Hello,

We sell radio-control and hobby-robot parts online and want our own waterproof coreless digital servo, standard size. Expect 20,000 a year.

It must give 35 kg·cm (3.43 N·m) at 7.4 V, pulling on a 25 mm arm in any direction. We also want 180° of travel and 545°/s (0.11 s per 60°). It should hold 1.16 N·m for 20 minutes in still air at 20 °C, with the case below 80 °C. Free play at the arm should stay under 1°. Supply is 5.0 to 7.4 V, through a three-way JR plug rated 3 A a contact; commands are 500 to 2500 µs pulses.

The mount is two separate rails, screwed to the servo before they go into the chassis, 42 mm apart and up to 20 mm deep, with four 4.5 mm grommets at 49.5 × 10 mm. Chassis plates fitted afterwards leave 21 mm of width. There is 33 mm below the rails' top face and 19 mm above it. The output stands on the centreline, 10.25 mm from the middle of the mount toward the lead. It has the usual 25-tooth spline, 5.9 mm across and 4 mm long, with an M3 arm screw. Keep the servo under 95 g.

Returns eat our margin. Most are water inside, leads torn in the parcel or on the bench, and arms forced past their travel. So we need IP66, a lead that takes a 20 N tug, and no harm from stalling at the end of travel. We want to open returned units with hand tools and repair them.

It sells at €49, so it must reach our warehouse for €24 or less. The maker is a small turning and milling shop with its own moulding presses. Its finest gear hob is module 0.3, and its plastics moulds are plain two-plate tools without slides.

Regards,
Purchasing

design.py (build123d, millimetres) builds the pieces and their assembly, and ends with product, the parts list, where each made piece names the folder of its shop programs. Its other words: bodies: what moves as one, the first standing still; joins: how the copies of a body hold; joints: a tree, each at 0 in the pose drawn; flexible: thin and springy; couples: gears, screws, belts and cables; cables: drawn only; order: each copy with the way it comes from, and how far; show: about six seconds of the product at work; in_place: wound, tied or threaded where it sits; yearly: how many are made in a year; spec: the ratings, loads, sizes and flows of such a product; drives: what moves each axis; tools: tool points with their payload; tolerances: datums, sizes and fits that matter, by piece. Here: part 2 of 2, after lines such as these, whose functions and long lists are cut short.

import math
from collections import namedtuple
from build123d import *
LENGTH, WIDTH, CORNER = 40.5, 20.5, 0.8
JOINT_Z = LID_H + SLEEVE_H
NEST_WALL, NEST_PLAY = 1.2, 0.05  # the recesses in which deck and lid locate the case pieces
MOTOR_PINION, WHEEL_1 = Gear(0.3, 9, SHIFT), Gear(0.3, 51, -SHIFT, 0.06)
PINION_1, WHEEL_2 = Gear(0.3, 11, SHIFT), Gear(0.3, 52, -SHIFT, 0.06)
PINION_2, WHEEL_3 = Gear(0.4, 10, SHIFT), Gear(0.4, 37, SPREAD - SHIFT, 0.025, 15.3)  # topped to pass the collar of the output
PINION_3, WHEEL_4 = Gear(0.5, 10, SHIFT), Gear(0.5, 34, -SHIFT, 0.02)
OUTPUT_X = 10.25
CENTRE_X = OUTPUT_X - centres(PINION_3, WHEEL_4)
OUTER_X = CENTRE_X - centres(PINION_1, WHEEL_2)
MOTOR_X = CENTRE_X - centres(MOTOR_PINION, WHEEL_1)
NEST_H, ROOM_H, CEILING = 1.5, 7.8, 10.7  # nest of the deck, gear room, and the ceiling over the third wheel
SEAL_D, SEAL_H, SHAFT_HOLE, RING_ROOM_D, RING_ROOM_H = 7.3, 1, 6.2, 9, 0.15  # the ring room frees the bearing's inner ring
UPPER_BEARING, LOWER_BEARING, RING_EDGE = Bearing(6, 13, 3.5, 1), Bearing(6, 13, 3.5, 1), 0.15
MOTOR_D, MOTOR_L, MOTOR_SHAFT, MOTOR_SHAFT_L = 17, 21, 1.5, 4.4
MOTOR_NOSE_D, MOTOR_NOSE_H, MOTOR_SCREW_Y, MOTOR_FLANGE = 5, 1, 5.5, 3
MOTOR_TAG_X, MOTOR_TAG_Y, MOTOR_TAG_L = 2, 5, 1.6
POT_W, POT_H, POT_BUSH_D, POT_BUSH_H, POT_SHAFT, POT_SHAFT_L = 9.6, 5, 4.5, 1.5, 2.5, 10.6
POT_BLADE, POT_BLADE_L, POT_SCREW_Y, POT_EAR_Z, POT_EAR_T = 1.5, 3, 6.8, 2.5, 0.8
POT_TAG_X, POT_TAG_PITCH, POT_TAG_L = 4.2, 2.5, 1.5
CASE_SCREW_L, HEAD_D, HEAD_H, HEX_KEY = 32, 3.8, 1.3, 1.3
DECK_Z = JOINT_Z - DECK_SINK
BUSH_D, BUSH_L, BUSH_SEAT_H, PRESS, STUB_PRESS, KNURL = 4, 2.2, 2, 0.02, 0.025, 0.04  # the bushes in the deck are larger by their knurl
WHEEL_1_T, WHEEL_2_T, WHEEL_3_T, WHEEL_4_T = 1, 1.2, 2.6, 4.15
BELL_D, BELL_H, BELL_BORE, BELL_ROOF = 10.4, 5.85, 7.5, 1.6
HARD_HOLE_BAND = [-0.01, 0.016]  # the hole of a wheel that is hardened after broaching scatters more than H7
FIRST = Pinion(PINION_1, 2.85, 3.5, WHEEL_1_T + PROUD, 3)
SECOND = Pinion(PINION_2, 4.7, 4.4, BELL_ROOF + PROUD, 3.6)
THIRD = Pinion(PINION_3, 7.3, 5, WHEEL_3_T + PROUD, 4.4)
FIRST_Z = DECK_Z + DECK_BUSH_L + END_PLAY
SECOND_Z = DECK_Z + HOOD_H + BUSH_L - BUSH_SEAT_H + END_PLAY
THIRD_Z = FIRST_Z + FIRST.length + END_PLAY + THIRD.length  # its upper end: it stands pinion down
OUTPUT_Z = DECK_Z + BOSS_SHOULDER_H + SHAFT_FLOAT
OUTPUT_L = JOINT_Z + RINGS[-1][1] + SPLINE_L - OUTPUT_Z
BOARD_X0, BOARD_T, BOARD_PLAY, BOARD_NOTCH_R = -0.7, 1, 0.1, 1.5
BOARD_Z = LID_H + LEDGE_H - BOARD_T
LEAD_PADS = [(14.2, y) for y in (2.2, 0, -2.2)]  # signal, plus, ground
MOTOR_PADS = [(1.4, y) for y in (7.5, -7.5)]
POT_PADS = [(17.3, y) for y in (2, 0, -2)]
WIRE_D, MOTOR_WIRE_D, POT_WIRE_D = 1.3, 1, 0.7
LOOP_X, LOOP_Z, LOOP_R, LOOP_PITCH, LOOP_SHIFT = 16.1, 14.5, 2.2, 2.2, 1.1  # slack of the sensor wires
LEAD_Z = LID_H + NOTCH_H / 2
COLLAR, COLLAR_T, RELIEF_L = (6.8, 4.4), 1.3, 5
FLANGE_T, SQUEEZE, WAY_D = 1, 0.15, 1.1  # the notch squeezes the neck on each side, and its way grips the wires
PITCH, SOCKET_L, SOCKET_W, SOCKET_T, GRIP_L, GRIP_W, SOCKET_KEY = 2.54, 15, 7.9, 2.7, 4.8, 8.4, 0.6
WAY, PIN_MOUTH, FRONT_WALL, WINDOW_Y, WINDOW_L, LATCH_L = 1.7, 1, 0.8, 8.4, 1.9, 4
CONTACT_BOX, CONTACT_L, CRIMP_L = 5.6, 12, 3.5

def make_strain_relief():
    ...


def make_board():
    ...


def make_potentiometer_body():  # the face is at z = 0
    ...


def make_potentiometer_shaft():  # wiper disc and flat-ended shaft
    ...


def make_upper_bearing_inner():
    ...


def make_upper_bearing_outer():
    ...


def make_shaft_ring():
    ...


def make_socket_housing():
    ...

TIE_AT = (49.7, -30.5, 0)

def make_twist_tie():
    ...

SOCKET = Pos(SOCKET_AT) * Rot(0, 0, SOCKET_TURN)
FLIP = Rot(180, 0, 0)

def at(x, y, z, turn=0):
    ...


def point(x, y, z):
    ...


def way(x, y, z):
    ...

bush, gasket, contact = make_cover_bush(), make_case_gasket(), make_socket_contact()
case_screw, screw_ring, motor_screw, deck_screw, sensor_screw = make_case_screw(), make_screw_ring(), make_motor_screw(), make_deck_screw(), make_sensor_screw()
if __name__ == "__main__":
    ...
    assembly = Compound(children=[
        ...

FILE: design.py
        at(OUTPUT_X, 0, JOINT_Z + CEILING) * make_upper_bearing_inner(),  # Upper bearing inner-1
        at(OUTPUT_X, 0, JOINT_Z + CEILING) * make_upper_bearing_outer(),  # Upper bearing outer-1
        at(OUTPUT_X, 0, JOINT_Z + CEILING + UPPER_BEARING.width + (RING_ROOM_H + SEAL_H) / 2) * make_shaft_ring(),  # Shaft ring-1
        at(OUTPUT_X, 0, DECK_Z) * make_potentiometer_body(),  # Potentiometer body-1
        at(OUTPUT_X, 0, DECK_Z) * make_potentiometer_shaft(),  # Potentiometer shaft-1
        *[at(OUTPUT_X, side * POT_SCREW_Y, DECK_Z - POT_EAR_Z - POT_EAR_T) * FLIP * sensor_screw for side in (1, -1)],  # Sensor screw
        at(0, 0, BOARD_Z) * make_board(),  # Board-1
        at(LENGTH / 2, 0, LEAD_Z) * make_strain_relief(),  # Strain relief-1
        SOCKET * make_socket_housing(),  # Socket housing-1
        *[SOCKET * Pos(k * PITCH, SOCKET_L - FRONT_WALL, SOCKET_T / 2) * contact for k in (-1, 0, 1)],  # Socket contact
        Pos(TIE_AT) * make_twist_tie(),  # Twist tie-1
    ])

# The lead from the strain relief through its hank to the socket: x, y, z of the red wire, and how far the flat lead leans from upright.
HANK = [
    # from the servo, down the first turn and back
    (28.2, -5.4, 10, -5), (31.3, -6.9, 9.5, -15), (35, -7.2, 8.7, -20), (38.8, -7.1, 8, -20), (42.1, -8.4, 7.2, -15), (44.4, -11.6, 6.2, -10), (45.8, -15.7, 5.2, 0),
    (46.7, -22, 4.1, 5), (47.3, -30.5, 3.3, 10), (46.8, -38, 2.6, 10), (46.3, -45, 2.2, 10), (47.1, -50.4, 2, 10), (50.2, -53.1, 2, 10), (53.2, -50.6, 2, 15), (53.9, -45, 2.1, 25),
    (53.2, -38, 2.5, 30), (52.2, -30.5, 3.2, 30), (51.3, -22, 4.1, 30), (50.3, -14, 4.6, 35), (49.6, -7, 4.7, 40), (47.6, -3.4, 4.8, 30), (45.6, -6.8, 4.8, 15), (46.5, -14, 4.7, 10),
    # second turn
    (47.6, -22, 4.5, 10), (48.2, -30.5, 3.8, 15), (48, -38, 2.9, 10), (47.6, -45, 2.2, 10), (48.3, -49.8, 2, 10), (50.2, -51.8, 2, 10), (52.1, -49.9, 2, 15), (52.6, -45, 2.1, 20),
    (52, -38, 2.7, 25), (51.1, -30.5, 3.6, 25), (50.2, -22, 4.4, 25), (49, -14, 4.7, 25), (48.4, -8, 4.8, 30), (47.5, -5, 4.8, 25), (46.9, -8, 4.8, 15), (47.7, -14, 4.7, 15),
    # third turn, which passes under the others to the socket
    (48.6, -22, 4.3, 15), (49.2, -30.5, 3.4, 15), (49.1, -38, 2.7, 10), (48.9, -45, 2.2, 10), (49.3, -48.8, 2, 10), (50.2, -50.4, 2, 10), (51.1, -49, 2, 15), (51.4, -45, 2.1, 15),
    (50.9, -38, 2.9, 20), (50.2, -30.5, 3.6, 20), (49.9, -23, 2.5, 40), (50, -17, 1.2, 75),
]


def strand(k):
    """One wire of the lead: k is 1 for orange, 0 for red and -1 for brown."""
    pad_x, pad_y = LEAD_PADS[1 - k]
    hank = [Vector(x - k * WIRE_D * math.sin(math.radians(lean)), y, z + k * WIRE_D * math.cos(math.radians(lean))) for x, y, z, lean in HANK]
    leaves, enters = Vector(point(LENGTH / 2 + RELIEF_L, k * WIRE_D, LEAD_Z)), (SOCKET * Pos(-k * PITCH, 0, SOCKET_T / 2)).position
    crimp = (SOCKET * Pos(-k * PITCH, SOCKET_L - FRONT_WALL - CONTACT_L + CRIMP_L, SOCKET_T / 2)).position
    run = [leaves, *hank, enters]
    return [
        ["case", point(pad_x, pad_y, BOARD_Z), way(0.2, 0, -1)],
        ["case", point(LENGTH / 2 - NEST_WALL - FLANGE_T, k * WIRE_D, LEAD_Z), [1, 0, 0]],
        ["case", list(leaves), [1, 0, 0]],
        *[["case", list(b), list(((b - a).normalized() + (c - b).normalized()).normalized())] for a, b, c in zip(run, run[1:], run[2:])],
        *[["case", list(p), list((crimp - enters).normalized())] for p in (enters, crimp)],
    ]


def motor_wire(side):
    pad_x, pad_y = MOTOR_PADS[side < 0]
    z = DECK_Z - MOTOR_L - MOTOR_TAG_L + MOTOR_WIRE_D / 2
    return [
        ["case", point(MOTOR_X + MOTOR_TAG_X + 0.15, side * MOTOR_TAG_Y, z), [1, 0, 0]],
        ["case", point(pad_x - 5, pad_y - side * 0.8, z), way(1, side * 0.15, 0)],
        ["case", point(pad_x, pad_y, BOARD_Z), way(0, 0, 1)],
    ]


def sensor_wire(k):
    """With one turn of slack, on which the board comes out of the case."""
    loop = [(LOOP_X - LOOP_R * math.cos(a), k * LOOP_PITCH + LOOP_SHIFT * (0.5 - a / math.tau), LOOP_Z - LOOP_R * math.sin(a), a) for a in (q * math.pi / 2 for q in range(5))]
    return [
        ["case", point(OUTPUT_X + POT_TAG_X, k * POT_TAG_PITCH, DECK_Z - POT_H - POT_TAG_L), way(0, 0, -1)],
        *[["case", point(x, y, z), way(math.sin(a), 0, -math.cos(a))] for x, y, z, a in loop],
        ["case", point(*POT_PADS[1 - k], BOARD_Z + BOARD_T), way(0, 0, -1)],
    ]


def made(folder, material, finish, **more):
    return {"folder": folder, "material": material, "finish": finish, **more}


def tapped(d, pitch, x, y, start, end, male=False):
    return {"male": male, "d": d, "pitch": pitch, "from": [x, y, start], "to": [x, y, end]}


def stub_seat(pinion, z, size):
    return {"features": [{"at": [(pinion.stub_d - STUB_PRESS) / 2, 0, z], "size": size}]}


def copies(name, count):
    return [f"{name}-{k + 1}" for k in range(count)]


def hinge(name, x, z, **more):
    return {"name": name, "type": "hinge", "on": "case", "moves": name, "at": point(x, 0, z), "axis": ABOVE, **more}


def stage(follows, drive, pinion, wheel, between):
    return {"follows": follows, "drive": drive, "ratio": -wheel.teeth / pinion.teeth, "between": between}


def put(names, side=None, travel=0):
    return {"put": [names] if isinstance(names, str) else names, **({"from": side, "travel": travel} if side else {})}


ABOVE, BELOW = way(0, 0, 1), way(0, 0, -1)
MOTOR = "coreless DC motor 17 x 21, knurled shaft 1.5, 7.4 V, 32000 rpm, 0.55 ohm, 2.2 mNm/A, rated 2 A, peak 6 A"
POTENTIOMETER = "servo potentiometer 5k linear, 220 deg, flat-ended shaft 2.5"
SOCKET_SET = "JR servo socket, 3 ways at 2.54, crimp contacts for 22 AWG"
UPPER = LOWER = "ball bearing 686, open, 6 x 13 x 3.5"
STAINLESS, PIN_STEEL = "stainless steel 420", "bearing steel 100Cr6"
# The board limits the motor to 6 A: 13.2 mNm, which 337 : 1 at 78% makes 3.47 Nm. The rated torque takes 2 A.
SUPPLY_VOLTS, MOTOR_OHMS, BRIDGE_OHMS, MOTOR_AMPS = 7.4, 0.55, 0.03, 6
STALL_TORQUE, RATED_TORQUE, TRAVEL, ARM = 3.43, 1.16, 90, 25

product = {
    "name": "Waterproof coreless digital servo, 35 kg cm",
    "yearly": 20000,
    "pieces": {
        "Top cover": made("top_cover", "aluminium 6061-T6", "#1f1f22 anodised aluminium"),
        "Middle case": made("middle_case", "aluminium 6063-T6", "#f2a912 anodised aluminium"),
        "Bottom cover": made("bottom_cover", "aluminium 6061-T6", "#1f1f22 anodised aluminium"),
        "Gear deck": made("gear_deck", "PA6-GF30", "black plastic"),
        "Output gear": made("output_gear", STAINLESS, "stainless steel"),
        "Third wheel": made("third_wheel", STAINLESS, "stainless steel"),
        "Third pinion": made("third_pinion", STAINLESS, "stainless steel"),
        "Second wheel": made("second_wheel", STAINLESS, "stainless steel"),
        "Second pinion": made("second_pinion", STAINLESS, "stainless steel"),
        "First wheel": made("first_wheel", STAINLESS, "stainless steel"),
        "First pinion": made("first_pinion", STAINLESS, "stainless steel"),
        "Motor pinion": made("motor_pinion", "brass C360", "brass"),
        "Centre pin": made("centre_pin", PIN_STEEL, "ground steel"),
        "Sensor coupler": made("sensor_coupler", "acetal (POM)", "white plastic"),
        "Hood bush": made("hood_bush", "brass C360", "brass"),
        "Cover bush": made("cover_bush", "brass C360", "brass"),
        "Deck bush": made("deck_bush", "brass C360", "brass"),
        "Case gasket": made("case_gasket", "silicone", "black rubber"),
        "Strain relief": made("strain_relief", "rubber NBR", "black rubber"),
        "Board": made("board", "FR4", "red"),
        "Motor stator": {"bought": MOTOR, "material": "steel", "finish": "nickel", "grams": 17, "threads": [tapped(1.6, 0.35, 0, side * MOTOR_SCREW_Y, 0, -MOTOR_FLANGE) for side in (1, -1)]},
        "Motor rotor": {"bought": MOTOR, "material": "copper", "finish": "copper", "grams": 3},
        "Potentiometer body": {"bought": POTENTIOMETER, "material": "PBT-GF30", "finish": "dark green plastic", "grams": 1},
        "Potentiometer shaft": {"bought": POTENTIOMETER, "material": "brass", "finish": "nickel", "grams": 0.5},
        "Upper bearing inner": {"bought": UPPER, "material": "bearing steel", "finish": "steel", "grams": 0.6},
        "Upper bearing outer": {"bought": UPPER, "material": "bearing steel", "finish": "steel", "grams": 1.3},
        "Lower bearing inner": {"bought": LOWER, "material": "bearing steel", "finish": "steel", "grams": 0.6},
        "Lower bearing outer": {"bought": LOWER, "material": "bearing steel", "finish": "steel", "grams": 1.3},
        "Stop pin": {"bought": "coiled spring pin ISO 8748, heavy duty, 2 x 4, hardened", "material": STAINLESS, "finish": "steel", "grams": 0.07},
        "Case screw": {"bought": "low head socket screw M2 x 32, stainless, blackened", "material": "stainless steel", "finish": "blackened steel", "grams": 0.8, "threads": [tapped(2, 0.4, 0, 0, 10 - CASE_SCREW_L, -CASE_SCREW_L, male=True)]},
        "Motor screw": {"bought": "ISO7045 M1.6x5"},
        "Deck screw": {"bought": "ISO7045 M1.6x6"},
        "Sensor screw": {"bought": "TAPPING 1.7x5"},
        "Shaft ring": {"bought": "ORING 6x0.8", "material": "rubber NBR"},
        "Screw ring": {"bought": "ORING 2x0.5", "material": "rubber NBR"},
        "Socket housing": {"bought": SOCKET_SET, "material": "PA6", "finish": "black plastic", "grams": 0.25},
        "Socket contact": {"bought": SOCKET_SET, "material": "brass", "finish": "gold", "grams": 0.06},
        "Twist tie": {"bought": "twist tie, plastic-coated wire, 35 long", "material": "PVC", "finish": "white plastic", "grams": 0.1, "flexible": True},
    },
    "bodies": {
        "case": ["Middle case-1"],
        "output": ["Output gear-1", "Stop pin-1", "Upper bearing inner-1", "Lower bearing outer-1", "Sensor coupler-1", "Potentiometer shaft-1"],
        "third gear": ["Third wheel-1", "Third pinion-1"],
        "second gear": ["Second wheel-1", "Second pinion-1"],
        "first gear": ["First wheel-1", "First pinion-1"],
        "rotor": ["Motor rotor-1", "Motor pinion-1"],
    },
    "joins": [
        ["Motor pinion-1", "Motor rotor-1", "press"],
        ["First pinion-1", "First wheel-1", "press"],
        ["Second pinion-1", "Second wheel-1", "press"],
        ["Third pinion-1", "Third wheel-1", "press"],
        ["Stop pin-1", "Output gear-1", "press"],
        ["Lower bearing outer-1", "Output gear-1", "press"],
        ["Sensor coupler-1", "Output gear-1", "press"],
        ["Potentiometer shaft-1", "Sensor coupler-1", "press"],
        ["Lower bearing inner-1", "Gear deck-1", "press"],  # a push fit
        ["Upper bearing outer-1", "Top cover-1", "press"],
        ["Deck bush-1", "Gear deck-1", "press"],
        ["Centre pin-1", "Deck bush-1", "press"],
        ["Hood bush-1", "Gear deck-1", "press"],
        ["Cover bush-1", "Top cover-1", "press"],
        ["Cover bush-2", "Top cover-1", "press"],
        # Motor and board are bedded in silicone, which peels for a repair. The case, deck and motor screws take thread lock.
        # The grease on teeth, pin and journals and the varnish on the board are not drawn
        ["Motor stator-1", "Middle case-1", "glue"],
        ["Board-1", "Middle case-1", "glue"],
    ],
    # The wheels' holes are gauged as finished, over the seats of the stub's tips.
    "tolerances": {
        "First wheel": stub_seat(FIRST, WHEEL_1_T / 2, "H7"),
        "Second wheel": stub_seat(SECOND, BELL_H - BELL_ROOF / 2, HARD_HOLE_BAND),
        "Third wheel": stub_seat(THIRD, WHEEL_3_T / 2, HARD_HOLE_BAND),
    },
    "joints": [
        hinge("output", OUTPUT_X, JOINT_Z + CEILING, range=[-TRAVEL, TRAVEL]),  # the controller's range; the stop pin ends it at STOP_ANGLE
        hinge("third gear", CENTRE_X, THIRD_Z - THIRD.length / 2),
        hinge("second gear", OUTER_X, SECOND_Z + SECOND.length / 2),
        hinge("first gear", CENTRE_X, FIRST_Z + FIRST.length / 2),
        hinge("rotor", MOTOR_X, DECK_Z),
    ],
    "couples": [
        stage("third gear", "output", PINION_3, WHEEL_4, ["Third pinion-1", "Output gear-1"]),
        stage("second gear", "third gear", PINION_2, WHEEL_3, ["Second pinion-1", "Third wheel-1"]),
        stage("first gear", "second gear", PINION_1, WHEEL_2, ["First pinion-1", "Second wheel-1"]),
        stage("rotor", "first gear", MOTOR_PINION, WHEEL_1, ["Motor pinion-1", "First wheel-1"]),
    ],
    "drives": [{"joint": "output", "by": ["Motor stator-1", "Motor rotor-1"], "rated": RATED_TORQUE, "peak": STALL_TORQUE, "speed": 545, "brake": False}],
    "tools": [{"on": "Output gear-1", "at": point(OUTPUT_X + ARM, 0, OUTPUT_Z + OUTPUT_L), "payload_kg": 4.7}],
    # Battery rail: 5.0 to 7.4 V from the receiver by the JR socket (3 A a contact) and the red and brown wires (22 AWG), to J1. The bridge steps the voltage
    # down and C1 smooths its pulses, so the socket carries 2.8 A at the stall and 0.4 A holding the rated torque; U1 keeps the mean to 3 A in every move.
    # Logic rail: 3.3 V, 10 mA, from regulator U2, for controller U1, the potentiometer and the thermistor.
    # Command: pulses of 500 to 2500 us by the orange wire, to J1 and U1.
    # Motor: H-bridge Q1 to Q4 with gate driver U3 and shunt R1, 60 kHz, limited to 6 A, by J2 and the red and black wires (24 AWG). Between pulses the
    # current freewheels in the bridge, and U1 stops the rotor by shortening the pulses, not by reversing them. That returns current to the rail; where the
    # supply is a regulator that can't take it back, suppressor D5 does.
    # Potentiometer: 3.3 V, wiper to the converter of U1, and ground, by J3 and three wires (30 AWG).
    # Heat leaves by the cradle and the aluminium case, at about 17 K/W in still air. Holding the rated torque loses 2.3 W cold and 2.9 W hot, which takes the case
    # to 70 C in about 40 minutes if no mount cools it; the stall loses 21 W. U1 lowers the current limit after 2 s of stall, and from 70 C at thermistor R9,
    # which lies beside the motor's can. Beyond 95 degrees U1 drives the output only back, never toward the stop. The program of U1 is not part of this design
    # There is no holding brake and no stop button: without pulses the bridge shorts the motor, and without supply it is off.
    "cables": [
        # The lead is one flat cable, drawn as its three wires
        *[{"d": WIRE_D, "finish": f"{colour} plastic", "through": strand(k)} for k, colour in ((1, "#ff8a14"), (0, "#e81c1c"), (-1, "#5e2a2a"))],
        *[{"d": MOTOR_WIRE_D, "finish": f"{colour} plastic", "through": motor_wire(side)} for side, colour in ((1, "red"), (-1, "black"))],
        *[{"d": POT_WIRE_D, "finish": f"{colour} plastic", "through": sensor_wire(k)} for k, colour in ((1, "black"), (0, "white"), (-1, "red"))],
    ],
    "order": [
        {"group": "first gear", "steps": [put("First wheel-1"), put("First pinion-1", ABOVE, 5)]},
        {"group": "second gear", "steps": [put("Second wheel-1"), put("Second pinion-1", ABOVE, 5)]},
        {"group": "third gear", "steps": [put("Third wheel-1"), put("Third pinion-1", BELOW, 5)]},
        {"group": "motor", "steps": [put(["Motor stator-1", "Motor rotor-1"]), put("Motor pinion-1", ABOVE, 5)]},
        {"group": "output", "steps": [put("Output gear-1"), put("Stop pin-1", ABOVE, 18), put("Sensor coupler-1", BELOW, 8), put(["Lower bearing inner-1", "Lower bearing outer-1"], BELOW, 5)]},
        {"group": "pin", "steps": [put("Deck bush-1"), put("Centre pin-1", ABOVE, 5)]},
        {"group": "deck", "steps": [
            put("Gear deck-1"),
            put("Hood bush-1", ABOVE, 10),
            put("@first gear", way(0, 1, 0), 20),
            put("@pin", BELOW, 20),
            put("@motor", BELOW, 10),
            put(copies("Motor screw", 2), ABOVE, 18),
            put(["Potentiometer body-1", "Potentiometer shaft-1"], BELOW, 35),
            put(copies("Sensor screw", 2), BELOW, 25),
        ]},
        {"group": "cover", "steps": [
            put("Top cover-1"),
            put([*copies("Cover bush", 2), "Shaft ring-1"], BELOW, 18),
            put(["Upper bearing inner-1", "Upper bearing outer-1"], BELOW, 18),
        ]},
        put("Middle case-1"),
        put("@deck", ABOVE, 30),
        put(copies("Deck screw", 2), ABOVE, 20),
        put("@output", ABOVE, 15),
        put("@second gear", ABOVE, 20),
        put("@third gear", ABOVE, 20),
        put("Case gasket-1", ABOVE, 22),
        put("@cover", ABOVE, 22),
        put("Board-1", BELOW, 12),
        put("Strain relief-1", BELOW, 8),
        put("Case gasket-2", BELOW, 5),
        put("Bottom cover-1", BELOW, 6),
        put(copies("Screw ring", 4), BELOW, 5),
        put(copies("Case screw", 4), BELOW, 36),
        put(["Socket housing-1", *copies("Socket contact", 3)], [0, 0, 1], 25),
        {"put": ["Twist tie-1"], "in_place": "tied"},
    ],
    "show": [
        {"move": {"output": TRAVEL}, "seconds": 1.2},
        {"move": {"output": -TRAVEL}, "seconds": 2},
        {"move": {"output": 45}, "seconds": 1.2},
        {"move": {"output": -30}, "seconds": 0.9},
        {"move": {"output": 0}, "seconds": 0.7},
    ],
    "spec": {
        "grams": 85,
        "volts": SUPPLY_VOLTS,
        "ip": 66,
        "loads": [{"joint": "output", "newton_metres": STALL_TORQUE}],
    },
}
